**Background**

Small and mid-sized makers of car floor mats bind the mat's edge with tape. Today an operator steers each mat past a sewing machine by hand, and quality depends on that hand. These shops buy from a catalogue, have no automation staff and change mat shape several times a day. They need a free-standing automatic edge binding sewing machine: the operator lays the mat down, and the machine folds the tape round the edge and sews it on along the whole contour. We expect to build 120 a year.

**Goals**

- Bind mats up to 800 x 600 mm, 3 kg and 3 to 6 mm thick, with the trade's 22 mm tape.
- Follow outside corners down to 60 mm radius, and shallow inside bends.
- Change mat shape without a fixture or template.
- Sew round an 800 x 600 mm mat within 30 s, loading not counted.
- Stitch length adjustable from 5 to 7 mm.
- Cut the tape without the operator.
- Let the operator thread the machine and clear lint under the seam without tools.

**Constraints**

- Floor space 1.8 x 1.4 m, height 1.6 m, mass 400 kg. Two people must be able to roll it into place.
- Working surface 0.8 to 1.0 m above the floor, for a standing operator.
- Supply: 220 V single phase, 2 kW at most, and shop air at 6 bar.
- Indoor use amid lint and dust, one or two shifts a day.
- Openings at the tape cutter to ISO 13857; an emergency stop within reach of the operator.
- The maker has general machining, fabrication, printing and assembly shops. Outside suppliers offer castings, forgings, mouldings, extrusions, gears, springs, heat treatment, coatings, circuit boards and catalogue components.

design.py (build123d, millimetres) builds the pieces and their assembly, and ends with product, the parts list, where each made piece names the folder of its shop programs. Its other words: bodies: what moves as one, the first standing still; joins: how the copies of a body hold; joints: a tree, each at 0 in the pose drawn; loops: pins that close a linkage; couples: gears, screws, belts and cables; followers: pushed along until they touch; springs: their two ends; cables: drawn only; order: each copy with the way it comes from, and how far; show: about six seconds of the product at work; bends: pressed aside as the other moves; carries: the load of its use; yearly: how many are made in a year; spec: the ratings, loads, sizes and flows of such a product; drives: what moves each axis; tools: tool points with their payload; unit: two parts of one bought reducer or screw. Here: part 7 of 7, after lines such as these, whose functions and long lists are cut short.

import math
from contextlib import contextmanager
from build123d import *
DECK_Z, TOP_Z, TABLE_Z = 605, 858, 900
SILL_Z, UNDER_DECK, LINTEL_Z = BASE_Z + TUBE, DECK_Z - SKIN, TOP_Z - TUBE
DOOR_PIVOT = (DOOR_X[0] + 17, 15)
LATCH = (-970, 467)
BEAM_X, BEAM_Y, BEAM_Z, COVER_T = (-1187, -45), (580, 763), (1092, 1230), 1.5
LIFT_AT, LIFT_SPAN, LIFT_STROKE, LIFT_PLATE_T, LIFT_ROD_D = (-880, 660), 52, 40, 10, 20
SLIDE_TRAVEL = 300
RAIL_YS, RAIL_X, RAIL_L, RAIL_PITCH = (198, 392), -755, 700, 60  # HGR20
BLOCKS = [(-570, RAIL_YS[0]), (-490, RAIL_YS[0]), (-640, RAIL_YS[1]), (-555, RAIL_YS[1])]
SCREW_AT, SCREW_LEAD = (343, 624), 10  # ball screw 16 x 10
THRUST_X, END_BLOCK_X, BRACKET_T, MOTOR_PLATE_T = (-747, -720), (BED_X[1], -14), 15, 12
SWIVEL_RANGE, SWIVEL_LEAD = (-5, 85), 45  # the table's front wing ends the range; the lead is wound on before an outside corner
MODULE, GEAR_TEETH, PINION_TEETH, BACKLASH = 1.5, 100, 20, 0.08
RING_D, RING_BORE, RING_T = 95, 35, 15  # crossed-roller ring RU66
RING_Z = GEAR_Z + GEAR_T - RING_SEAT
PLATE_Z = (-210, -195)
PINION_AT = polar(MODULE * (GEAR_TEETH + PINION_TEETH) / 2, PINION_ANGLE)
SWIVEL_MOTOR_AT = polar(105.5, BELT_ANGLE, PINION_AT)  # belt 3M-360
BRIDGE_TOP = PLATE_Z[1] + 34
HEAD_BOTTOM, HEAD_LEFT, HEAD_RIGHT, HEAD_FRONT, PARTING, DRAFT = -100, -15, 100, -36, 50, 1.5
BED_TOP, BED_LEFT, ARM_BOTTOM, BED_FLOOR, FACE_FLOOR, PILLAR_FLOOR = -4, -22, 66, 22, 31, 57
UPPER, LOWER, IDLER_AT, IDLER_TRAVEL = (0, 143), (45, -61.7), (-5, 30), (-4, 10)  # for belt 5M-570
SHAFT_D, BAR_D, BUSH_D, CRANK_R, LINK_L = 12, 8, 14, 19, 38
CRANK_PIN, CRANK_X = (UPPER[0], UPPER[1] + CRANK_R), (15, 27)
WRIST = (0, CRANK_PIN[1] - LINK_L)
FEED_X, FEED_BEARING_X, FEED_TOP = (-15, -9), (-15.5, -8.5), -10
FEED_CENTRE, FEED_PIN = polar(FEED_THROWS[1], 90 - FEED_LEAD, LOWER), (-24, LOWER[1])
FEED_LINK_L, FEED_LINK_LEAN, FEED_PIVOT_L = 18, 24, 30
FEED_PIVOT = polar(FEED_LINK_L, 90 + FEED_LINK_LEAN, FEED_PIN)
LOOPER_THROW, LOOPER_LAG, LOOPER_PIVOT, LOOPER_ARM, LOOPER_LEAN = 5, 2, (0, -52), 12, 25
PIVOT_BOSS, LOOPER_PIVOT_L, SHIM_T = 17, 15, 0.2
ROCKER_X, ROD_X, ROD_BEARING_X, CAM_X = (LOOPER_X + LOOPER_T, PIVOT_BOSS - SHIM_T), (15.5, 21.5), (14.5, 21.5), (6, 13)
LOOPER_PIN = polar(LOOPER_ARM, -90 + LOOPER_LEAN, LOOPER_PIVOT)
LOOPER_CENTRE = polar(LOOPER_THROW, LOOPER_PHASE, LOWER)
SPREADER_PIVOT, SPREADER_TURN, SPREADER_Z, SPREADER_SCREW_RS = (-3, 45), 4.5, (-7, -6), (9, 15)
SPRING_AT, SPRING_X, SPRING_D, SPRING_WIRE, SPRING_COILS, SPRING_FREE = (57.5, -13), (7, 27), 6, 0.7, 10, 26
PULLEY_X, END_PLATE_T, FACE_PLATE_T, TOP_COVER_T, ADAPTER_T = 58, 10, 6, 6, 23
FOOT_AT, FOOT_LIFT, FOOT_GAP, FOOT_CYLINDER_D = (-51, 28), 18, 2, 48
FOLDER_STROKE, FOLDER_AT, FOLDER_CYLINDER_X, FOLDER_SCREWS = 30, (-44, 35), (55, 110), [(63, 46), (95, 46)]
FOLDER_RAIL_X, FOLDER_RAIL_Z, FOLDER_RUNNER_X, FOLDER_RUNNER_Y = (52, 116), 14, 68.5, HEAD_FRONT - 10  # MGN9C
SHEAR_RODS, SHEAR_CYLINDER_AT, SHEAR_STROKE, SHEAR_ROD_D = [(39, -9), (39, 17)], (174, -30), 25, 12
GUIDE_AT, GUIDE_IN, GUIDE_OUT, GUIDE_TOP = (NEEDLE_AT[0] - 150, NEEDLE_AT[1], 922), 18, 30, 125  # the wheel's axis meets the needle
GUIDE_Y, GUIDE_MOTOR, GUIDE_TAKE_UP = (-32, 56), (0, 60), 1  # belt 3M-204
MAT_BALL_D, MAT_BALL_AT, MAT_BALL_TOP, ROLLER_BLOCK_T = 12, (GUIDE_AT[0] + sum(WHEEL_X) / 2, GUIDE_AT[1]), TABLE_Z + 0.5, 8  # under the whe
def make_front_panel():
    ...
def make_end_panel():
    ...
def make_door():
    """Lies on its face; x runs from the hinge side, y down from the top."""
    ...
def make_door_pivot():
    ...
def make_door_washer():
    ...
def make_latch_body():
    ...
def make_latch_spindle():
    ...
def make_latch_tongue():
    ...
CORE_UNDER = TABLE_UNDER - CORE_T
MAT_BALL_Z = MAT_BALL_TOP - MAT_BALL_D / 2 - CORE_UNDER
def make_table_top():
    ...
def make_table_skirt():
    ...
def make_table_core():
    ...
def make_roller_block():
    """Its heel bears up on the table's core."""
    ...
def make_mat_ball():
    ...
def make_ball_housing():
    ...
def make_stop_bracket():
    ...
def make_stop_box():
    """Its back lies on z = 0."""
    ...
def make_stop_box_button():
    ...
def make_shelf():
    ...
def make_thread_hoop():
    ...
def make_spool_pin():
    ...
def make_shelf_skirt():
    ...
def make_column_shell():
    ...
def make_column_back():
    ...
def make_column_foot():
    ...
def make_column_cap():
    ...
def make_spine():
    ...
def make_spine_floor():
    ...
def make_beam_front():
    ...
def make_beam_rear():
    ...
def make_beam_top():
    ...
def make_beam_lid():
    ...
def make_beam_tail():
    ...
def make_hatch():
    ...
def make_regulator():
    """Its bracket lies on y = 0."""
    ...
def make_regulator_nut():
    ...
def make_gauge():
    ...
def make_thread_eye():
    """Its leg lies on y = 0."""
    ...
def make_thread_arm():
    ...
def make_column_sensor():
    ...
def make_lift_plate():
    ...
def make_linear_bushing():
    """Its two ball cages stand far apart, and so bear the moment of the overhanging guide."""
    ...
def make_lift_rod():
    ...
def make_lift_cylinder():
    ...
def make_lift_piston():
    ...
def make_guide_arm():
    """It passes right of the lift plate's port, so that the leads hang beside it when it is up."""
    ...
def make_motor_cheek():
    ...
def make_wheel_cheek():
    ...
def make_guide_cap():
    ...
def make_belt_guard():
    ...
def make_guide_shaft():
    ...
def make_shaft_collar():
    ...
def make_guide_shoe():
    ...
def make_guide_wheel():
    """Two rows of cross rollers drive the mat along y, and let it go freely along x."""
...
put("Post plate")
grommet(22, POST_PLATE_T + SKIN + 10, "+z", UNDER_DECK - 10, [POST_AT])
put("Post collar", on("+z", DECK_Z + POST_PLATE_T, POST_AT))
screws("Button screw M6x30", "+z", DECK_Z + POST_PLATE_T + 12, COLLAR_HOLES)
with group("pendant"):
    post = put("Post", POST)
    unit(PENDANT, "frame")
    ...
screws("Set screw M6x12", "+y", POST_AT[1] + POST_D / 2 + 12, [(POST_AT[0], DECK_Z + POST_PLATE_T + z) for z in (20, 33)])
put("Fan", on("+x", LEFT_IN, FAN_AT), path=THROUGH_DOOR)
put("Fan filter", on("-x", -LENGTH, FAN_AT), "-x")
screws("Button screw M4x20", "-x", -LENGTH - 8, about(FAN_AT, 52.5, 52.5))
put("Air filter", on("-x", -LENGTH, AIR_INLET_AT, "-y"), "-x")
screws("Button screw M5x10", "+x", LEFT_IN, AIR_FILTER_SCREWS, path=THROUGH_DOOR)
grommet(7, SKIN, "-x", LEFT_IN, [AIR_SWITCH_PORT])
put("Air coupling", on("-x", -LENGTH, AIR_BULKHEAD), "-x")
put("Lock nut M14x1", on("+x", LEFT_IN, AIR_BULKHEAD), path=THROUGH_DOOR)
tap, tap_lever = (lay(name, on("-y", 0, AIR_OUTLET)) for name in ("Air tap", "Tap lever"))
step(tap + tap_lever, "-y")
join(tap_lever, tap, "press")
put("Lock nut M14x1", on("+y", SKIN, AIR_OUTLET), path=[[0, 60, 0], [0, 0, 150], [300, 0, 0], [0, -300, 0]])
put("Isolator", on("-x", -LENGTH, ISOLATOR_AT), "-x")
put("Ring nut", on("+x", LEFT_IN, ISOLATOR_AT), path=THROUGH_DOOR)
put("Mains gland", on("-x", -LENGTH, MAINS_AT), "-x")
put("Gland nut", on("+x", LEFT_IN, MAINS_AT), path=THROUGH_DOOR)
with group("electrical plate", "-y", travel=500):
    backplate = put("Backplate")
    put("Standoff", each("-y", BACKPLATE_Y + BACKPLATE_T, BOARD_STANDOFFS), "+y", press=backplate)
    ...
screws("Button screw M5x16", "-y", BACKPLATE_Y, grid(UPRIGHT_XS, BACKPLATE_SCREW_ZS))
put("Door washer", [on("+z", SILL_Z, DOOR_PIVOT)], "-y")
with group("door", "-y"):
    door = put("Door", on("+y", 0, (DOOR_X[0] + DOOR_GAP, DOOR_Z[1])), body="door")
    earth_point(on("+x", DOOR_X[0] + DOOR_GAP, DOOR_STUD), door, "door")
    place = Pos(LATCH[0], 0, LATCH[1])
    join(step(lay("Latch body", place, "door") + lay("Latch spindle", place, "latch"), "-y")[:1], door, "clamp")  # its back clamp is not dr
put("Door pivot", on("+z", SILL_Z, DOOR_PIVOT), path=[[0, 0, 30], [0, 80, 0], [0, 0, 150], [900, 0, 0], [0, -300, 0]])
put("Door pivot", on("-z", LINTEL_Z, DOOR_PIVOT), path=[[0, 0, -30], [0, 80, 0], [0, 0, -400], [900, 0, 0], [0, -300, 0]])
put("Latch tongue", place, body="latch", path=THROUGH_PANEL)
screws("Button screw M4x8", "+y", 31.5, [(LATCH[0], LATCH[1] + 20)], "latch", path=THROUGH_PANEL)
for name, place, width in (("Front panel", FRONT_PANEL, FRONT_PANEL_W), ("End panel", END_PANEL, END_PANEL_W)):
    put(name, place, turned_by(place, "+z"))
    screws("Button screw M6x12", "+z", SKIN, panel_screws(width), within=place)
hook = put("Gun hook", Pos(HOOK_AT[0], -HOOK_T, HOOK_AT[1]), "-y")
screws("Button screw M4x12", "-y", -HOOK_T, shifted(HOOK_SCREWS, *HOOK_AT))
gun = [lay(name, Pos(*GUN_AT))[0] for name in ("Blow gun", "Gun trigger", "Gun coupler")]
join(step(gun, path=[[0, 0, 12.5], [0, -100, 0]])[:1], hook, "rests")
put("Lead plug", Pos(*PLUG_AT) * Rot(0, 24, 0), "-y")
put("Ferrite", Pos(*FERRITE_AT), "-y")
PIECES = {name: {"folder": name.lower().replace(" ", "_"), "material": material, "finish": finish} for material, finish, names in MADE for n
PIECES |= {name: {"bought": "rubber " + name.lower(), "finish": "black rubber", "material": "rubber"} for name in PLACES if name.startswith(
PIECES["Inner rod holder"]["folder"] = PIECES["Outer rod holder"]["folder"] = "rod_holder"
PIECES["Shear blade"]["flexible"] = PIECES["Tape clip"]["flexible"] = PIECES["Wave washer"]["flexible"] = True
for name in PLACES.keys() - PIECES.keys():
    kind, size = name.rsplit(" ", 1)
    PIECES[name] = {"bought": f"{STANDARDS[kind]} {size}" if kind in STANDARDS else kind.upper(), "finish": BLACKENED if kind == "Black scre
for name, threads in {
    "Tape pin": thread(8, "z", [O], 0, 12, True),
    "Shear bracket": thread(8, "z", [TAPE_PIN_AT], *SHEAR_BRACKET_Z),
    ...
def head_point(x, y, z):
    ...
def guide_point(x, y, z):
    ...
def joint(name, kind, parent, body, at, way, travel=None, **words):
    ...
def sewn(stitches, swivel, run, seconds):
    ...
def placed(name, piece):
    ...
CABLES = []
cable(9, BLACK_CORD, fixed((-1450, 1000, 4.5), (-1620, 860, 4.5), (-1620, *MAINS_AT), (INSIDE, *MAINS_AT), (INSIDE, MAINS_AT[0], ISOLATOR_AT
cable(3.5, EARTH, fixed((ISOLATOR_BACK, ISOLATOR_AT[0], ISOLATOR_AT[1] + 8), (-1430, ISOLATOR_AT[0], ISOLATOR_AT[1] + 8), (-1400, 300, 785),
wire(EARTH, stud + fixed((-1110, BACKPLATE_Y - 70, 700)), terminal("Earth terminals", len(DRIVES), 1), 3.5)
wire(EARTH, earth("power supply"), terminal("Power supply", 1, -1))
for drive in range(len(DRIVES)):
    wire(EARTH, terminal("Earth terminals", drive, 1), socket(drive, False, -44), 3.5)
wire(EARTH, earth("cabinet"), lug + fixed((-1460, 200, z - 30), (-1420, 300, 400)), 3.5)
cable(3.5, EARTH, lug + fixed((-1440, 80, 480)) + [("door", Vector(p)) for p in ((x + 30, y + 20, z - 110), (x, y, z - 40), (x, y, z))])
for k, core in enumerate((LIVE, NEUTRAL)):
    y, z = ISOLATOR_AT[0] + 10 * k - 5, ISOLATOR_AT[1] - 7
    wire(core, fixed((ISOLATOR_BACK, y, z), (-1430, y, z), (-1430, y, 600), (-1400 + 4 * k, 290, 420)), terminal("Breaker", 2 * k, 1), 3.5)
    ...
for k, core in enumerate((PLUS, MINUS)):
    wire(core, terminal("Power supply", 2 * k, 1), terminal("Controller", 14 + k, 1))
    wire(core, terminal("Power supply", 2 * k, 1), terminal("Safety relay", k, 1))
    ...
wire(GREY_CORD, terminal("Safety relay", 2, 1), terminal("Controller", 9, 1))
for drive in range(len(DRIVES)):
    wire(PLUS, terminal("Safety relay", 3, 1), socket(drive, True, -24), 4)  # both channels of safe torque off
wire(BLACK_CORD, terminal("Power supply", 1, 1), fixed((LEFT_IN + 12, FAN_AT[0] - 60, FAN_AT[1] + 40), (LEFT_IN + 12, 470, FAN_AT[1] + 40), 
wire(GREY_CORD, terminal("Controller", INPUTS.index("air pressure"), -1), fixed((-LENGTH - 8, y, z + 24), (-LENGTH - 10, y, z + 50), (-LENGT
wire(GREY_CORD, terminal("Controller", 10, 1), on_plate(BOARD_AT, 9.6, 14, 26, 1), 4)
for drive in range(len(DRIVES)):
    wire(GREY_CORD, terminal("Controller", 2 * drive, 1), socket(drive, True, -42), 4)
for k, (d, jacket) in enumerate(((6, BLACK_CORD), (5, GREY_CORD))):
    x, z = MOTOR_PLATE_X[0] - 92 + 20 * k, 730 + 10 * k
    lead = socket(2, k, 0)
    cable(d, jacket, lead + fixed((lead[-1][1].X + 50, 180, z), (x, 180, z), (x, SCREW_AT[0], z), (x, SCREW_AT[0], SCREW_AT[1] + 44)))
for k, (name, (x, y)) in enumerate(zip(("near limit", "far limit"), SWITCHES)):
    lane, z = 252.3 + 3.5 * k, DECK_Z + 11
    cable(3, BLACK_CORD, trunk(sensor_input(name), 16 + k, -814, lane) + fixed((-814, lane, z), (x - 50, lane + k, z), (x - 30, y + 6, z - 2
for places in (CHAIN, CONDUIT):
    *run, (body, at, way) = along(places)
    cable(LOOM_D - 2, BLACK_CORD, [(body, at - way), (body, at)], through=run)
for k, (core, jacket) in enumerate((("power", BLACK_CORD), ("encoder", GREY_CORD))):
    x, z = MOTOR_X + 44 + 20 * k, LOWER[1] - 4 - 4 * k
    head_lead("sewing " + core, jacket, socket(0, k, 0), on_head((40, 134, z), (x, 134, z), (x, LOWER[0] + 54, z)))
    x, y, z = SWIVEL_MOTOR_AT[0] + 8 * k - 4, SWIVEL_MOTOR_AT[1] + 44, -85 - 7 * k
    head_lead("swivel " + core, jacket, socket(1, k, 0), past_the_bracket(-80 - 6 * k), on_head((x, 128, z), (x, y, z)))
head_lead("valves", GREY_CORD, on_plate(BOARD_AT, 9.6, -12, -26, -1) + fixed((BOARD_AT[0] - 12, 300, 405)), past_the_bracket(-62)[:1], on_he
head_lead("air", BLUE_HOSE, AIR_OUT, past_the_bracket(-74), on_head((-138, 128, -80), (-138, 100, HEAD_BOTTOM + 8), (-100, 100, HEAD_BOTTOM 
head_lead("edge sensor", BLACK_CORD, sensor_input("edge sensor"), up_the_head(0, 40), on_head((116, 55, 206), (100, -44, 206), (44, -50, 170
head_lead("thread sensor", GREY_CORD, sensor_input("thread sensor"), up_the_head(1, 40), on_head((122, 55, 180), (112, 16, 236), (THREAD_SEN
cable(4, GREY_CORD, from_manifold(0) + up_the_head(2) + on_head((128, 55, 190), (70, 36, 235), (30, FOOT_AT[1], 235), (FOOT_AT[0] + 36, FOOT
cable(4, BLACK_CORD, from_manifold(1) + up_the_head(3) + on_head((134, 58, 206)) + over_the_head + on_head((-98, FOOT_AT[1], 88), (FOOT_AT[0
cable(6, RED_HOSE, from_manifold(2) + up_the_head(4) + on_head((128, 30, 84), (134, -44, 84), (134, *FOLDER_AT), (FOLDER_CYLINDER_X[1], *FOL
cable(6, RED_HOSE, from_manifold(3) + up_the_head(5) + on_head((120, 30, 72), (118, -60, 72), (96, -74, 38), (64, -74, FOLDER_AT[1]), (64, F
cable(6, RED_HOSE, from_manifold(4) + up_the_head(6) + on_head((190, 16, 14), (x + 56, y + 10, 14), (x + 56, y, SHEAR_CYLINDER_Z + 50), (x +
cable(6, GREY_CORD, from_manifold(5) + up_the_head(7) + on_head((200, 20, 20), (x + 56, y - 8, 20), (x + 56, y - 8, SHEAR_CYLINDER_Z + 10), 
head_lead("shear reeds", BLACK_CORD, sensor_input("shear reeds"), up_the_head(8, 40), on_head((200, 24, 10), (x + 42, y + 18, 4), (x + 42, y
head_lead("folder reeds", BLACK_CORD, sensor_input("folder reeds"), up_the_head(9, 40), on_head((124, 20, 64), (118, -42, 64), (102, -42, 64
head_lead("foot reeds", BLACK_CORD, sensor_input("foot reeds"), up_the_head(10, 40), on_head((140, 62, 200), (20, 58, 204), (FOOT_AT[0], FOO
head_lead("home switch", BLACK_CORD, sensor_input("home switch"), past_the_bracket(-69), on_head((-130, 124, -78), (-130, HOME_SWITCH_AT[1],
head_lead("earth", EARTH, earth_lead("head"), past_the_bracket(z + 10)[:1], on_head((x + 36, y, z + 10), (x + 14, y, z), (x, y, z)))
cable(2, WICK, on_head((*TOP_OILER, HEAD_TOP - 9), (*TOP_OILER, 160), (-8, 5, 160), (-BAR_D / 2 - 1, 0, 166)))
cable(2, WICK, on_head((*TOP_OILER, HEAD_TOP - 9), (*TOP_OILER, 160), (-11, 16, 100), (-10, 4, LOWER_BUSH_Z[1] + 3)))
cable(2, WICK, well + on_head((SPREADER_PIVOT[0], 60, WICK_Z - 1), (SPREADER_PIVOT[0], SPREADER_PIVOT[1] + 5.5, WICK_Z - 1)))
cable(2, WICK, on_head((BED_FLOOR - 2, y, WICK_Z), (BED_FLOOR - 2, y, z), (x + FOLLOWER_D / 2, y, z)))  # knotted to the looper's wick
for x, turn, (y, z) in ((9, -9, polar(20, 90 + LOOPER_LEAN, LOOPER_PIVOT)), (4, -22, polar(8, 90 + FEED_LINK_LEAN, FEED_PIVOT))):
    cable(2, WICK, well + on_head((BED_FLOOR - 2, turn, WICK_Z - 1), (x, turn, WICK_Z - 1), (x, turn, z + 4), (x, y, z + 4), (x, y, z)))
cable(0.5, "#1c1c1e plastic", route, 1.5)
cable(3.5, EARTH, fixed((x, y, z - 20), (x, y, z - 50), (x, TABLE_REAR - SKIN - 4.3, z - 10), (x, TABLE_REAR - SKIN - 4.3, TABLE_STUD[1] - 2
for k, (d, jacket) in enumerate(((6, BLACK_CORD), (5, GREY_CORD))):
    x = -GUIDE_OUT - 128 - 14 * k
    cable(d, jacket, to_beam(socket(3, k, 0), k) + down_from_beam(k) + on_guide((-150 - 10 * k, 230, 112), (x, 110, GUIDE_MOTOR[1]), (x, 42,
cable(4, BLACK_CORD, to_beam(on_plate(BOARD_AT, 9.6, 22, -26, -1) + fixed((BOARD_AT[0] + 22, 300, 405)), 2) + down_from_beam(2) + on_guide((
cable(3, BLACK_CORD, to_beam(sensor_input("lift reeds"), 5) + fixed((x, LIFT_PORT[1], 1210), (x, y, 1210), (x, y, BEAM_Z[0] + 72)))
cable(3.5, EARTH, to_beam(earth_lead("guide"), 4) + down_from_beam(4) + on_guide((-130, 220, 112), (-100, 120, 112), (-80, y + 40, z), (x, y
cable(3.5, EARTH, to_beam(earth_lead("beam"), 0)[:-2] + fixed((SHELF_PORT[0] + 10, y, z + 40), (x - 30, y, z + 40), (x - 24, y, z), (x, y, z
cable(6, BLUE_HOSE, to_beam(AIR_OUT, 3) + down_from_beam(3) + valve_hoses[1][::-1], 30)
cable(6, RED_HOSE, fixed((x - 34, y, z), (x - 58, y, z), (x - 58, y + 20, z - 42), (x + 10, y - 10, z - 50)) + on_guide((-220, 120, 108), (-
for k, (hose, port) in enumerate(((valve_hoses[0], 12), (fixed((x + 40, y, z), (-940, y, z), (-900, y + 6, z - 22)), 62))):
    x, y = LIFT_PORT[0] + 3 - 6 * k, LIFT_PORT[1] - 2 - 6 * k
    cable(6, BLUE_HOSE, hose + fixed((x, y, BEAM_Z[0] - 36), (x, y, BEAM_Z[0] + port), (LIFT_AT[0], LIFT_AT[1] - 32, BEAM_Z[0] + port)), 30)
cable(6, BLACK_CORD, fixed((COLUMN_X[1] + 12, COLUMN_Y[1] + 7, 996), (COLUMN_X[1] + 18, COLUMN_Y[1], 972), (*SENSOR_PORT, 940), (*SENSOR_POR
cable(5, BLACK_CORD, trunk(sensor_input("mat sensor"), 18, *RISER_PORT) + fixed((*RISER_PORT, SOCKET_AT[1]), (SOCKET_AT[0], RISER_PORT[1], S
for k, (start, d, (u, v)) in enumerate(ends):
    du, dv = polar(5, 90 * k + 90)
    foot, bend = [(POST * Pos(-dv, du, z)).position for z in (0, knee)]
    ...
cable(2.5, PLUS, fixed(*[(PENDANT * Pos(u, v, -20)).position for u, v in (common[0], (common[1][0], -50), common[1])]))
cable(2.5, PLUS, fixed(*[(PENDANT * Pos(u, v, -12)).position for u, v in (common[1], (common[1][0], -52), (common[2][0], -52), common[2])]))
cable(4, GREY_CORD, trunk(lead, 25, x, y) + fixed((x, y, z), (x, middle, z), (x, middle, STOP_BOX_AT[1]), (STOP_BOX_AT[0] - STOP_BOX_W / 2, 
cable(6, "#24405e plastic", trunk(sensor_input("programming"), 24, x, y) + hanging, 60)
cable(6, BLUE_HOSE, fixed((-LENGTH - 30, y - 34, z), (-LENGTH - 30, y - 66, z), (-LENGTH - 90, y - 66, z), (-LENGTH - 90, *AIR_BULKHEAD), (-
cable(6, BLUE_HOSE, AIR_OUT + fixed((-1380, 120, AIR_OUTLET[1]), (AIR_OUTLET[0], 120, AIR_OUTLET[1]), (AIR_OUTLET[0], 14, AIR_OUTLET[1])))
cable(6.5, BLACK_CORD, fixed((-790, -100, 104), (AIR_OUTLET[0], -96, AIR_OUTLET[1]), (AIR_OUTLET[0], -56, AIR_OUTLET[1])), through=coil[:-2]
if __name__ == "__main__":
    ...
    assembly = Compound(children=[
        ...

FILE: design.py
        *placed("Cap screw M5x14", make_cap_screw(5, 14)),  # Cap screw M5x14
        *placed("Cap screw M5x25", make_cap_screw(5, 25)),  # Cap screw M5x25
        *placed("Motor plate", make_motor_plate()),  # Motor plate
        *placed("Servo 400", make_servo_400()),  # Servo 400
        *placed("Servo 400 rotor", make_servo_400_rotor()),  # Servo 400 rotor
        *placed("Cap screw M5x16", make_cap_screw(5, 16)),  # Cap screw M5x16
        *placed("Dowel 16x24", make_dowel(16, 24)),  # Dowel 16x24
        *placed("Swivel gear", make_swivel_gear()),  # Swivel gear
        *placed("Dowel 8x24", make_dowel(8, 24)),  # Dowel 8x24
        *placed("Outer ring", make_outer_ring()),  # Outer ring
        *placed("Inner ring", make_inner_ring()),  # Inner ring
        *placed("Cap screw M4x20", make_cap_screw(4, 20)),  # Cap screw M4x20
        *placed("Swivel hub", make_swivel_hub()),  # Swivel hub
        *placed("Swivel plate", make_swivel_plate()),  # Swivel plate
        *placed("Pedestal", make_pedestal()),  # Pedestal
        *placed("Rating plate", make_rating_plate()),  # Rating plate
        *placed("Dowel 6x18", make_dowel(6, 18)),  # Dowel 6x18
        *placed("Cap screw M8x30", make_cap_screw(8, 30)),  # Cap screw M8x30
        *placed("Pinion housing", make_pinion_housing()),  # Pinion housing
        *placed("Bearing 6001 outer", make_bearing_outer(6001)),  # Bearing 6001 outer
        *placed("Bearing 6001 inner", make_bearing_inner(6001)),  # Bearing 6001 inner
        *placed("Pinion", make_pinion()),  # Pinion
        *placed("Home switch", make_home_switch()),  # Home switch
        *placed("Lock nut M8x1", make_nut(8, 13, 4)),  # Lock nut M8x1
        *placed("Gear guard", make_gear_guard()),  # Gear guard
        *placed("Button screw M4x12", make_button_screw(4, 12)),  # Button screw M4x12
        *placed("Hub spacer", make_hub_spacer()),  # Hub spacer
        *placed("Hub pulley", make_hub_pulley()),  # Hub pulley
        *placed("Set screw M5x8", make_set_screw(5, 8)),  # Set screw M5x8
        *placed("Motor pulley", make_motor_pulley()),  # Motor pulley
        *placed("Set screw M4x5", make_set_screw(4, 5)),  # Set screw M4x5
        *placed("Motor bridge", make_motor_bridge()),  # Motor bridge
        *placed("Washer M5", make_washer(5.3, 10, 1)),  # Washer M5
        *placed("Swivel belt", make_swivel_belt()),  # Swivel belt
        *placed("Nip guard", make_nip_guard()),  # Nip guard
        *placed("Cap screw M4x35", make_cap_screw(4, 35)),  # Cap screw M4x35
        *placed("Chain foot", make_chain_foot()),  # Chain foot
        *placed("Cable clamp", make_cable_clamp()),  # Cable clamp
        *placed("Chain post", make_chain_post()),  # Chain post
        *placed("Button screw M5x16", make_button_screw(5, 16)),  # Button screw M5x16
        *placed("Head frame", make_head_frame()),  # Head frame
        *placed("Upper bush", make_upper_bush()),  # Upper bush
        *placed("Lower bush", make_lower_bush()),  # Lower bush
        *placed("Oiler", make_oiler()),  # Oiler
        *placed("Dowel 5x16", make_dowel(5, 16)),  # Dowel 5x16
        *placed("Ball bush", make_ball_bush()),  # Ball bush
        *placed("Head plate", make_head_plate()),  # Head plate
        *placed("Cap screw M8x25", make_cap_screw(8, 25)),  # Cap screw M8x25
        *placed("Lower shaft", make_lower_shaft()),  # Lower shaft
        *placed("Lower pulley", make_lower_pulley()),  # Lower pulley
        *placed("Set screw M5x12", make_set_screw(5, 12)),  # Set screw M5x12
        *placed("Key", make_key()),  # Key
        *placed("Upper shaft", make_upper_shaft()),  # Upper shaft
        *placed("Crank", make_crank()),  # Crank
        *placed("Set screw M6x12", make_set_screw(6, 12)),  # Set screw M6x12
        *placed("Hard dowel 6x18", make_dowel(6, 18)),  # Hard dowel 6x18
        *placed("Upper pulley", make_upper_pulley()),  # Upper pulley
        *placed("Head belt", make_head_belt()),  # Head belt
        *placed("End plate", make_end_plate()),  # End plate
        *placed("Idler post", make_idler_post()),  # Idler post
        *placed("Washer M8", make_washer(8.4, 16, 1.6)),  # Washer M8
        *placed("Cap screw M8x20", make_cap_screw(8, 20)),  # Cap screw M8x20
        *placed("Roller stud", make_roller_stud()),  # Roller stud
        *placed("Roller", make_roller()),  # Roller
        *placed("Handwheel", make_handwheel()),  # Handwheel
        *placed("Motor adapter", make_motor_adapter()),  # Motor adapter
        *placed("Sewing motor", make_sewing_motor()),  # Sewing motor
        *placed("Sewing encoder", make_sewing_encoder()),  # Sewing encoder
        *placed("Sewing rotor", make_sewing_rotor()),  # Sewing rotor
        *placed("Shaft coupling", make_shaft_coupling()),  # Shaft coupling
        *placed("Cap screw M6x40", make_cap_screw(6, 40)),  # Cap screw M6x40
        *placed("Cap screw M6x55", make_cap_screw(6, 55)),  # Cap screw M6x55
        *placed("Hard dowel 5x28", make_dowel(5, 28)),  # Hard dowel 5x28
        *placed("Takeup pin", make_takeup_pin()),  # Takeup pin
        *placed("Eccentric", make_eccentric()),  # Eccentric
        *placed("Bearing 6805 outer", make_bearing_outer(6805)),  # Bearing 6805 outer
        *placed("Bearing 6805 inner", make_bearing_inner(6805)),  # Bearing 6805 inner
        *placed("Looper rod", make_looper_rod()),  # Looper rod
        *placed("Hard dowel 5x16", make_dowel(5, 16)),  # Hard dowel 5x16
        *placed("Set screw M5x5", make_set_screw(5, 5)),  # Set screw M5x5
        *placed("Shim", make_washer(8, 14, SHIM_T)),  # Shim
        *placed("Looper rocker", make_looper_rocker()),  # Looper rocker
        *placed("Looper", make_looper()),  # Looper
        *placed("Button screw M3x8", make_button_screw(3, 8)),  # Button screw M3x8
        *placed("Wave washer", make_wave_washer()),  # Wave washer
        *placed("Looper pivot", make_looper_pivot()),  # Looper pivot
        *placed("Spreader spring", make_spreader_spring()),  # Spreader spring
        *placed("Spreader bracket", make_spreader_bracket()),  # Spreader bracket
        *placed("Spreader lever", make_spreader_lever()),  # Spreader lever
        *placed("Hard dowel 5x60", make_dowel(5, 60)),  # Hard dowel 5x60
        *placed("Spreader", make_spreader()),  # Spreader
        *placed("Button screw M3x6", make_button_screw(3, 6)),  # Button screw M3x6
        *placed("Spreader pivot", make_spreader_pivot()),  # Spreader pivot
        *placed("Cap screw M4x12", make_cap_screw(4, 12)),  # Cap screw M4x12
        *placed("Feed link", make_feed_link()),  # Feed link
        *placed("Feed pivot", make_feed_pivot()),  # Feed pivot
        *placed("Feed bar", make_feed_bar()),  # Feed bar
        *placed("Hard dowel 8x28", make_dowel(8, 28)),  # Hard dowel 8x28
        *placed("Bearing 6902 outer", make_bearing_outer(6902)),  # Bearing 6902 outer
        *placed("Bearing 6902 inner", make_bearing_inner(6902)),  # Bearing 6902 inner
        *placed("Feed crank", make_feed_crank()),  # Feed crank
        *placed("End washer", make_end_washer()),  # End washer
        *placed("Flat screw M5x25", make_flat_screw(5, 25)),  # Flat screw M5x25
        *placed("Feed dog", make_feed_dog()),  # Feed dog
        *placed("Bed cover", make_bed_cover()),  # Bed cover
        *placed("Thumb screw", make_thumb_screw()),  # Thumb screw
        *placed("Needle plate", make_needle_plate()),  # Needle plate
        *placed("Flat screw M4x10", make_flat_screw(4, 10)),  # Flat screw M4x10
        *placed("Shear bracket", make_shear_bracket()),  # Shear bracket
        *placed("Cap screw M6x20", make_cap_screw(6, 20)),  # Cap screw M6x20
        *placed("Shear cylinder", make_shear_cylinder()),  # Shear cylinder
        *placed("Shear piston", make_shear_piston()),  # Shear piston
        *placed("Floating joint", make_floating_joint()),  # Floating joint
        *placed("Tape pin", make_tape_pin()),  # Tape pin
        *placed("Tape guide", make_tape_guide()),  # Tape guide
        *placed("Blade holder", make_blade_holder()),  # Blade holder
        *placed("Crossbar", make_crossbar()),  # Crossbar
        *placed("Gusset", make_gusset()),  # Gusset
        *placed("Shear rod", make_shear_rod()),  # Shear rod
        *placed("Shear blade", make_shear_blade()),  # Shear blade
        *placed("Shear guard", make_shear_guard()),  # Shear guard
        *placed("Needle link", make_needle_link()),  # Needle link
        *placed("Needle bearing", make_needle_bearing()),  # Needle bearing
        *placed("Bar clamp", make_bar_clamp()),  # Bar clamp
        *placed("Felt washer", make_felt_washer()),  # Felt washer
        *placed("Needle bar", make_needle_bar()),  # Needle bar
        *placed("Set screw M5x6", make_set_screw(5, 6)),  # Set screw M5x6
        *placed("Needle", make_needle()),  # Needle
        *placed("Set screw M2.5x2.5", make_set_screw(2.5, 2.5)),  # Set screw M2.5x2.5
        *placed("Folder runner", make_folder_runner()),  # Folder runner
        *placed("Folder rail", make_folder_rail()),  # Folder rail
        *placed("Cap screw M3x8", make_cap_screw(3, 8)),  # Cap screw M3x8
        *placed("Folder cylinder", make_folder_cylinder()),  # Folder cylinder
        *placed("Folder piston", make_folder_piston()),  # Folder piston
        *placed("Folder block", make_folder_block()),  # Folder block
        *placed("Folder", make_folder()),  # Folder
        *placed("Tape clip", make_tape_clip()),  # Tape clip
        *placed("Button screw M3x5", make_button_screw(3, 5)),  # Button screw M3x5
        *placed("Cap screw M3x20", make_cap_screw(3, 20)),  # Cap screw M3x20
        *placed("Folder arm", make_folder_arm()),  # Folder arm
        *placed("Flat screw M3x10", make_flat_screw(3, 10)),  # Flat screw M3x10
        *placed("Cap screw M3x5", make_cap_screw(3, 5)),  # Cap screw M3x5
        *placed("Face plate", make_face_plate()),  # Face plate
        *placed("Cylinder clamp", make_cylinder_clamp()),  # Cylinder clamp
        *placed("Flat screw M4x12", make_flat_screw(4, 12)),  # Flat screw M4x12
        *placed("Thread guide", make_thread_guide()),  # Thread guide
        *placed("Button screw M4x14", make_button_screw(4, 14)),  # Button screw M4x14
        *placed("Presser foot", make_presser_foot()),  # Presser foot
        *placed("Foot cylinder", make_foot_cylinder()),  # Foot cylinder
        *placed("Foot cylinder cap", make_foot_cylinder_cap()),  # Foot cylinder cap
        *placed("Foot piston", make_foot_piston()),  # Foot piston
        *placed("Cap screw M4x25", make_cap_screw(4, 25)),  # Cap screw M4x25
        *placed("Top cover", make_top_cover()),  # Top cover
        *placed("Cap screw M4x8", make_cap_screw(4, 8)),  # Cap screw M4x8
        *placed("Thread tube", make_thread_tube()),  # Thread tube
        *placed("Button screw M4x6", make_button_screw(4, 6)),  # Button screw M4x6
        *placed("Thread pin", make_thread_pin()),  # Thread pin
        *placed("Top tension", make_tension()),  # Top tension
        *placed("Thread sensor", make_thread_sensor()),  # Thread sensor
        *placed("Front tension", make_tension()),  # Front tension
        *placed("Thread bar", make_thread_bar()),  # Thread bar
        *placed("Edge sensor", make_edge_sensor()),  # Edge sensor
        *placed("Loom bracket", make_loom_bracket()),  # Loom bracket
        *placed("Manifold", make_manifold()),  # Manifold
        *placed("Button screw M4x8", make_button_screw(4, 8)),  # Button screw M4x8
        *placed("Inner rod holder", make_rod_holder()),  # Inner rod holder
        *placed("Outer rod holder", make_rod_holder()),  # Outer rod holder
        *placed("Stand bracket", make_stand_bracket()),  # Stand bracket
        *placed("Wall plug", make_wall_plug()),  # Wall plug
        *placed("Ring nut", make_ring_nut()),  # Ring nut
        *placed("Tape rod", make_tape_rod()),  # Tape rod
        *placed("Set screw M4x8", make_set_screw(4, 8)),  # Set screw M4x8
        *placed("Stand boss", make_stand_boss()),  # Stand boss
        *placed("Dish", make_dish()),  # Dish
        *placed("Long spindle", make_long_spindle()),  # Long spindle
        *placed("Nut M5", make_nut(5, 8, 4.7)),  # Nut M5
        *placed("Cone core", make_cone_core()),  # Cone core
        *placed("Cone thread", make_cone_thread()),  # Cone thread
        *placed("Table top", make_table_top()),  # Table top
        *placed("Table skirt", make_table_skirt()),  # Table skirt
        *placed("Table core", make_table_core()),  # Table core
        *placed("Roller block", make_roller_block()),  # Roller block
        *placed("Ball housing", make_ball_housing()),  # Ball housing
        *placed("Mat ball", make_mat_ball()),  # Mat ball
        *placed("Wood screw 4.2x19", make_wood_screw(19)),  # Wood screw 4.2x19
        *placed("Wood screw 4.2x16", make_wood_screw(16)),  # Wood screw 4.2x16
        *placed("Stop bracket", make_stop_bracket()),  # Stop bracket
        *placed("Stop box", make_stop_box()),  # Stop box
        *placed("Stop box button", make_stop_box_button()),  # Stop box button
        *placed("Shelf", make_shelf()),  # Shelf
        *placed("Shelf skirt", make_shelf_skirt()),  # Shelf skirt
        *placed("Thread hoop", make_thread_hoop()),  # Thread hoop
        *placed("Grommet 9x4", make_grommet(9, 4)),  # Grommet 9x4
        *placed("Flat screw M5x16", make_flat_screw(5, 16)),  # Flat screw M5x16
        *placed("Column foot", make_column_foot()),  # Column foot
        *placed("Grommet 60x6", make_grommet(60, 6)),  # Grommet 60x6
        *placed("Column shell", make_column_shell()),  # Column shell
        *placed("Column back", make_column_back()),  # Column back
        *placed("Column cap", make_column_cap()),  # Column cap
        *placed("Grommet 60x20", make_grommet(60, 20)),  # Grommet 60x20
        *placed("Button screw M8x25", make_button_screw(8, 25)),  # Button screw M8x25
        *placed("Lock washer M8", make_washer(8.4, 15, 0.8)),  # Lock washer M8
        *placed("Spool pin", make_spool_pin()),  # Spool pin
        *placed("Thread arm", make_thread_arm()),  # Thread arm
        *placed("Column sensor", make_column_sensor()),  # Column sensor
        *placed("Spine floor", make_spine_floor()),  # Spine floor
        *placed("Spine", make_spine()),  # Spine
        *placed("Lift plate", make_lift_plate()),  # Lift plate
        *placed("Grommet 34x10", make_grommet(34, 10)),  # Grommet 34x10
        *placed("Linear bushing", make_linear_bushing()),  # Linear bushing
        *placed("Lift cylinder", make_lift_cylinder()),  # Lift cylinder
        *placed("Lift piston", make_lift_piston()),  # Lift piston
        *placed("Lift rod", make_lift_rod()),  # Lift rod
        *placed("Motor cheek", make_motor_cheek()),  # Motor cheek
        *placed("Guide gearbox", make_guide_gearbox()),  # Guide gearbox
        *placed("Guide motor", make_guide_motor()),  # Guide motor
        *placed("Guide output", make_guide_output()),  # Guide output
        *placed("Button screw M5x20", make_button_screw(5, 20)),  # Button screw M5x20
        *placed("Gearbox pulley", make_gearbox_pulley()),  # Gearbox pulley
        *placed("Guide arm", make_guide_arm()),  # Guide arm
        *placed("Wheel cheek", make_wheel_cheek()),  # Wheel cheek
        *placed("Guide pulley", make_guide_pulley()),  # Guide pulley
        *placed("Guide belt", make_guide_belt()),  # Guide belt
        *placed("Guide shaft", make_guide_shaft()),  # Guide shaft
        *placed("Guide wheel", make_guide_wheel()),  # Guide wheel
        *placed("Shaft collar", make_shaft_collar()),  # Shaft collar
        *placed("Guide shoe", make_guide_shoe()),  # Guide shoe
        *placed("Lift valve", make_lift_valve()),  # Lift valve
        *placed("Guide cap", make_guide_cap()),  # Guide cap
        *placed("Belt guard", make_belt_guard()),  # Belt guard
        *placed("Cap screw M10x25", make_cap_screw(10, 25)),  # Cap screw M10x25
        *placed("Beam front", make_beam_front()),  # Beam front
        *placed("Beam top", make_beam_top()),  # Beam top
        *placed("Beam lid", make_beam_lid()),  # Beam lid
        *placed("Beam tail", make_beam_tail()),  # Beam tail
        *placed("Beam rear", make_beam_rear()),  # Beam rear
        *placed("Black screw M4x6", make_button_screw(4, 6)),  # Black screw M4x6
        *placed("Hatch", make_hatch()),  # Hatch
        *placed("Regulator", make_regulator()),  # Regulator
        *placed("Regulator nut", make_regulator_nut()),  # Regulator nut
        *placed("Gauge", make_gauge()),  # Gauge
        *placed("Thread eye", make_thread_eye()),  # Thread eye
        *placed("Mast holder", make_mast_holder()),  # Mast holder
        *placed("Cap screw M4x16", make_cap_screw(4, 16)),  # Cap screw M4x16
        *placed("Mast", make_mast()),  # Mast
        *placed("Set screw M6x8", make_set_screw(6, 8)),  # Set screw M6x8
        *placed("Cone arm", make_cone_arm()),  # Cone arm
        *placed("Reel arm", make_reel_arm()),  # Reel arm
        *placed("Short spindle", make_short_spindle()),  # Short spindle
        *placed("Reel plate", make_reel_plate()),  # Reel plate
        *placed("Tape roll", make_tape_roll()),  # Tape roll
        *placed("Post plate", make_post_plate()),  # Post plate
        *placed("Grommet 22x18", make_grommet(22, 18)),  # Grommet 22x18
        *placed("Post collar", make_post_collar()),  # Post collar
        *placed("Button screw M6x30", make_button_screw(6, 30)),  # Button screw M6x30
        *placed("Post", make_post()),  # Post
        *placed("Post flange", make_post_flange()),  # Post flange
        *placed("Grommet 22x5", make_grommet(22, 5)),  # Grommet 22x5
        *placed("Pendant case", make_pendant_case()),  # Pendant case
        *placed("Pendant stud", make_pendant_stud()),  # Pendant stud
        *placed("Touch panel", make_touch_panel()),  # Touch panel
        *placed("Screen glass", make_screen_glass()),  # Screen glass
        *placed("Stop button", make_stop_button()),  # Stop button
        *placed("Start button", make_start_button()),  # Start button
        *placed("Selector", make_selector()),  # Selector
        *placed("Pendant back", make_pendant_back()),  # Pendant back
        *placed("Button screw M6x12", make_button_screw(6, 12)),  # Button screw M6x12
        *placed("Fan", make_fan()),  # Fan
        *placed("Fan filter", make_fan_filter()),  # Fan filter
        *placed("Button screw M4x20", make_button_screw(4, 20)),  # Button screw M4x20
        *placed("Air filter", make_air_filter()),  # Air filter
        *placed("Button screw M5x10", make_button_screw(5, 10)),  # Button screw M5x10
        *placed("Grommet 7x2", make_grommet(7, 2)),  # Grommet 7x2
        *placed("Air coupling", make_air_coupling()),  # Air coupling
        *placed("Lock nut M14x1", make_nut(14, 21, 7)),  # Lock nut M14x1
        *placed("Air tap", make_air_tap()),  # Air tap
        *placed("Tap lever", make_tap_lever()),  # Tap lever
        *placed("Isolator", make_isolator()),  # Isolator
        *placed("Mains gland", make_gland()),  # Mains gland
        *placed("Gland nut", make_gland_nut()),  # Gland nut
        *placed("Backplate", make_backplate()),  # Backplate
        *placed("Standoff", make_standoff()),  # Standoff
        *placed("Valve board", make_valve_board()),  # Valve board
        *placed("Servo drive", make_servo_drive()),  # Servo drive
        *placed("Mains filter", make_mains_filter()),  # Mains filter
        *placed("Wire duct", make_wire_duct()),  # Wire duct
        *placed("DIN rail", make_din_rail()),  # DIN rail
        *placed("Controller", make_din_unit("Controller")),  # Controller
        *placed("Safety relay", make_din_unit("Safety relay")),  # Safety relay
        *placed("Power supply", make_din_unit("Power supply")),  # Power supply
        *placed("Breaker", make_din_unit("Breaker")),  # Breaker
        *placed("Contactor", make_din_unit("Contactor")),  # Contactor
        *placed("Terminals", make_din_unit("Terminals")),  # Terminals
        *placed("Earth terminals", make_din_unit("Earth terminals")),  # Earth terminals
        *placed("Door washer", make_door_washer()),  # Door washer
        *placed("Door", make_door()),  # Door
        *placed("Latch body", make_latch_body()),  # Latch body
        *placed("Latch spindle", make_latch_spindle()),  # Latch spindle
        *placed("Door pivot", make_door_pivot()),  # Door pivot
        *placed("Latch tongue", make_latch_tongue()),  # Latch tongue
        *placed("Front panel", make_front_panel()),  # Front panel
        *placed("End panel", make_end_panel()),  # End panel
        *placed("Gun hook", make_gun_hook()),  # Gun hook
        *placed("Blow gun", make_blow_gun()),  # Blow gun
        *placed("Gun trigger", make_gun_trigger()),  # Gun trigger
        *placed("Gun coupler", make_gun_coupler()),  # Gun coupler
        *placed("Lead plug", make_lead_plug()),  # Lead plug
        *placed("Ferrite", make_ferrite()),  # Ferrite
    ])

product = {
    "name": "Automatic edge binding sewing machine",
    "yearly": 120,
    "pieces": dict(sorted(PIECES.items())),

    "bodies": BODIES,
    "joins": JOINS,
    # Home switch and reed switches interlock the axes: the slide runs only with the swivel at 0, the swivel only with the slide at 0, the blade falls
    # only with the folder back, and the main shaft runs only with foot down, folder forward and blade up.
    # Feed and wheel set the mat's motion between them, without skid, at any angle of the head. On a straight edge the wheel turns the mat along with the head, up to
    # the lead; round an outside corner the head swings back to the end of its range, and the wheel turns the mat the other 40 degrees. On an inside bend the head
    # gains 30 degrees on the mat at most. Beyond the lead the swivel is for service, without a mat.
    # The slide serves threading and cleaning; it runs only while the start button is held, and closes the last 30 at 10 mm/s and 100 N.
    "joints": [
        joint("slide", "slide", "frame", "carriage", (BLOCKS[0][0], RAIL_YS[0], DECK_Z + 12), "+x", (0, SLIDE_TRAVEL), after={"swivel": 0}),
        joint("ball screw", "hinge", "frame", "screw", (THRUST_X[1], *SCREW_AT), "-x"),
        joint("swivel", "hinge", "carriage", "head", head_point(0, 0, RING_Z + RING_T / 2), "+z", SWIVEL_RANGE),
        joint("pinion", "hinge", "head", "pinion", head_point(*PINION_AT, PLATE_Z[0]), "+z"),
        joint("swivel rotor", "hinge", "head", "swivel rotor", head_point(*SWIVEL_MOTOR_AT, BRIDGE_TOP), "+z"),
        joint("main shaft", "hinge", "head", "main shaft", head_point(BED_FLOOR + 20, *LOWER), "-x"),
        joint("upper shaft", "hinge", "head", "upper shaft", head_point(FACE_FLOOR + 5, *UPPER), "-x"),
        joint("needle link", "hinge", "upper shaft", "needle link", head_point(11, *CRANK_PIN), "+x"),
        joint("needle", "slide", "head", "needle", head_point(0, *WRIST), "+z", (-2 * CRANK_R, 0)),
        joint("feed", "hinge", "main shaft", "feed", head_point(sum(FEED_X) / 2, *FEED_CENTRE), "+x"),
        joint("feed link", "hinge", "head", "feed link", head_point(BED_FLOOR - FEED_PIVOT_L / 2, *FEED_PIVOT), "+x"),
        joint("spreader", "hinge", "head", "spreader", head_point(*SPREADER_PIVOT, -17), "+z", (-11.3, 1)),
        joint("belt idler", "hinge", "head", "belt idler", head_point(PULLEY_X + 9, *IDLER_AT), "+x"),
        joint("looper rod", "hinge", "main shaft", "looper rod", head_point(sum(ROD_X) / 2, *LOOPER_CENTRE), "+x"),
        joint("looper", "hinge", "head", "looper", head_point(sum(ROCKER_X) / 2, *LOOPER_PIVOT), "+x"),
        joint("foot lift", "slide", "head", "foot", head_point(*FOOT_AT, FOOT_CYLINDER_Z), "+z", (0, FOOT_LIFT)),
        joint("folder", "slide", "head", "folder", head_point(FOLDER_RUNNER_X, HEAD_FRONT - 4, FOLDER_RAIL_Z), "+x", (0, FOLDER_STROKE)),
        joint("shear", "slide", "head", "shear", head_point(*SHEAR_RODS[0], -50), "-z", (0, SHEAR_STROKE), after={"folder": FOLDER_STROKE}),
        joint("guide lift", "slide", "frame", "guide", (*LIFT_AT, BEAM_Z[0]), "+z", (0, LIFT_STROKE)),
        joint("guide wheel", "hinge", "guide", "guide wheel", guide_point(0, 0, 0), "+x"),
        joint("guide output", "hinge", "guide", "guide output", guide_point(-GUIDE_OUT, *GUIDE_MOTOR), "+x"),
        joint("mat ball", "ball", "frame", "mat ball", (*MAT_BALL_AT, CORE_UNDER + MAT_BALL_Z), "+x", slack=True),
        joint("door", "hinge", "frame", "door", (*DOOR_PIVOT, SILL_Z), "-z", (0, 95), after={"latch": 90}),
        joint("latch", "hinge", "door", "latch", (LATCH[0], 20, LATCH[1] + 20), "+y", (0, 90), holds_by=["Latch spindle-1", "Latch body-1"]),
    ],
    "loops": [
        {"between": ["needle link", "needle"], "at": head_point(11, *WRIST), "axis": [1, 0, 0]},
        {"between": ["looper rod", "looper"], "at": head_point(10, *LOOPER_PIN), "axis": [1, 0, 0]},
        {"between": ["feed", "feed link"], "at": head_point(0, *FEED_PIN), "axis": [1, 0, 0]},
    ],
    "followers": [{"joint": "spreader", "between": ["Hard dowel 5x60-1", "Bearing 6805 outer-1"], "toward": 1}],
    "springs": [{"copy": "Spreader spring-1", "from": ["spreader", head_point(SPRING_X[0], *SPRING_AT)], "to": ["head", head_point(SPRING_X[1], *SPRING_AT)]}],
    "bends": [["Shear blade-1", "Needle plate-1"]],
    "couples": [
        {"follows": "ball screw", "drive": "slide", "ratio": 360 / SCREW_LEAD, "between": ["Ball screw-1", "Ball nut-1"], "unit": True},
        {"follows": "pinion", "drive": "swivel", "ratio": GEAR_TEETH / PINION_TEETH, "between": ["Pinion-1", "Swivel gear-1"]},
        {"follows": "swivel rotor", "drive": "pinion", "between": ["Motor pulley-1", "Hub pulley-1"], "belt": "Swivel belt-1"},
        {"follows": "upper shaft", "drive": "main shaft", "between": ["Upper pulley-1", "Lower pulley-1"], "belt": "Head belt-1"},
        {"follows": "guide output", "drive": "guide wheel", "between": ["Gearbox pulley-1", "Guide pulley-1"], "belt": "Guide belt-1"},
    ],
    # Cylinders work at 6 bar.
    "drives": [
        {"joint": "slide", "by": ["Servo 400-1", "Servo 400 rotor-1"], "rated": 700, "peak": 2100, "speed": 200},
        {"joint": "swivel", "by": ["Servo 400-2", "Servo 400 rotor-2"], "rated": 18, "peak": 54, "speed": 90},
        {"joint": "main shaft", "by": ["Sewing motor-1", "Sewing rotor-1"], "rated": 2.4, "peak": 7.1, "speed": 12000},
        {"joint": "foot lift", "by": ["Foot cylinder-1", "Foot piston-1"], "rated": 225, "peak": 290, "speed": 100},
        {"joint": "folder", "by": ["Folder cylinder-1", "Folder piston-1"], "rated": 39, "peak": 47, "speed": 150},
        {"joint": "shear", "by": ["Shear cylinder-1", "Shear piston-1"], "rated": 360, "peak": 480, "speed": 150},
        {"joint": "guide lift", "by": ["Lift cylinder-1", "Lift piston-1"], "rated": 225, "peak": 225, "speed": 100},
        {"joint": "guide wheel", "by": ["Guide gearbox-1", "Guide output-1"], "rated": 3, "peak": 9, "speed": 1800},
    ],
    "tools": [{"on": "Needle plate-1", "at": head_point(0, 0, 0), "payload_kg": 3}],

    # 220 V, 9 A: cord, isolator, breaker C16 and filter, then the contactor and terminals to the four drives (13 A peak each).
    #   Each drive has a power and an encoder cable to its motor: sewing, swivel, slide, guide. No axis falls, so none has a brake.
    # 24 V, 5 A: the power supply, fed from the filter, serves the controller, safety relay, valve board, fan, pendant and sensors.
    #   The two stop buttons lie in series, and either opens both channels of the safety relay. That tells the controller to brake, and 0.2 s later takes safe torque off from all four drives
    #   and the 24 V from the contactor and the valve board; it resets only if the contactor's mirror contact shows that it has opened.
    #   The controller reads the slide's end switches, the swivel's home switch, the reed switches of all four cylinders, the air pressure and the edge, thread
    #   and mat sensors, each on its own socket, and commands drives and valve board.
    #   The valve board switches the three solenoids of the head's manifold and the lift valve, 0.1 A each; at rest they raise foot, blade and guide.
    #   The lifted foot clears the needle bar all round the turn, so the shaft may coast or be turned by hand with the power off.
    # Earth: from the cord to the plate's stud and the earth terminals, which are apart from live and neutral, and on to the cabinet, the door, the table, the beam, the head, the guide, the power supply, the drives and, in their cables, the motors.
    # Air, 6 bar: shut-off valve and filter on the outside of the left wall, then the blow gun, the head's manifold and the lift valve. The beam's regulator sets how hard the guide wheel presses.
    # Cables and hoses have no plugs or fittings of their own, and a cable's cores are drawn as one
    "cables": CABLES,
    "order": STEPS[0],
    "show": [
        {"move": {"slide": 160, "guide lift": LIFT_STROKE, "foot lift": FOOT_LIFT}, "seconds": 0.9},
        {"move": {"slide": 0}, "seconds": 0.9},
        {"move": {"guide lift": 0, "foot lift": 0}, "seconds": 0.4},
        sewn(3, 0, 24, 0.7),
        sewn(7, SWIVEL_LEAD, -26, 0.9),  # head and mat turn together
        sewn(17, SWIVEL_RANGE[0], -23, 1.4),  # an outside corner of radius 50
        sewn(19, 0, -16, 0.4),
        {"move": {"folder": FOLDER_STROKE}, "seconds": 0.25},
        {"move": {"shear": SHEAR_STROKE}, "seconds": 0.25},
        {"move": {"shear": 0, "guide lift": LIFT_STROKE, "foot lift": FOOT_LIFT}, "seconds": 0.4},
    ],
    "carries": [{"on": ["Table top-1"], "newtons": 30}],
    "spec": {"grams": 330000, "volts": 220, "watts": 2000},
}
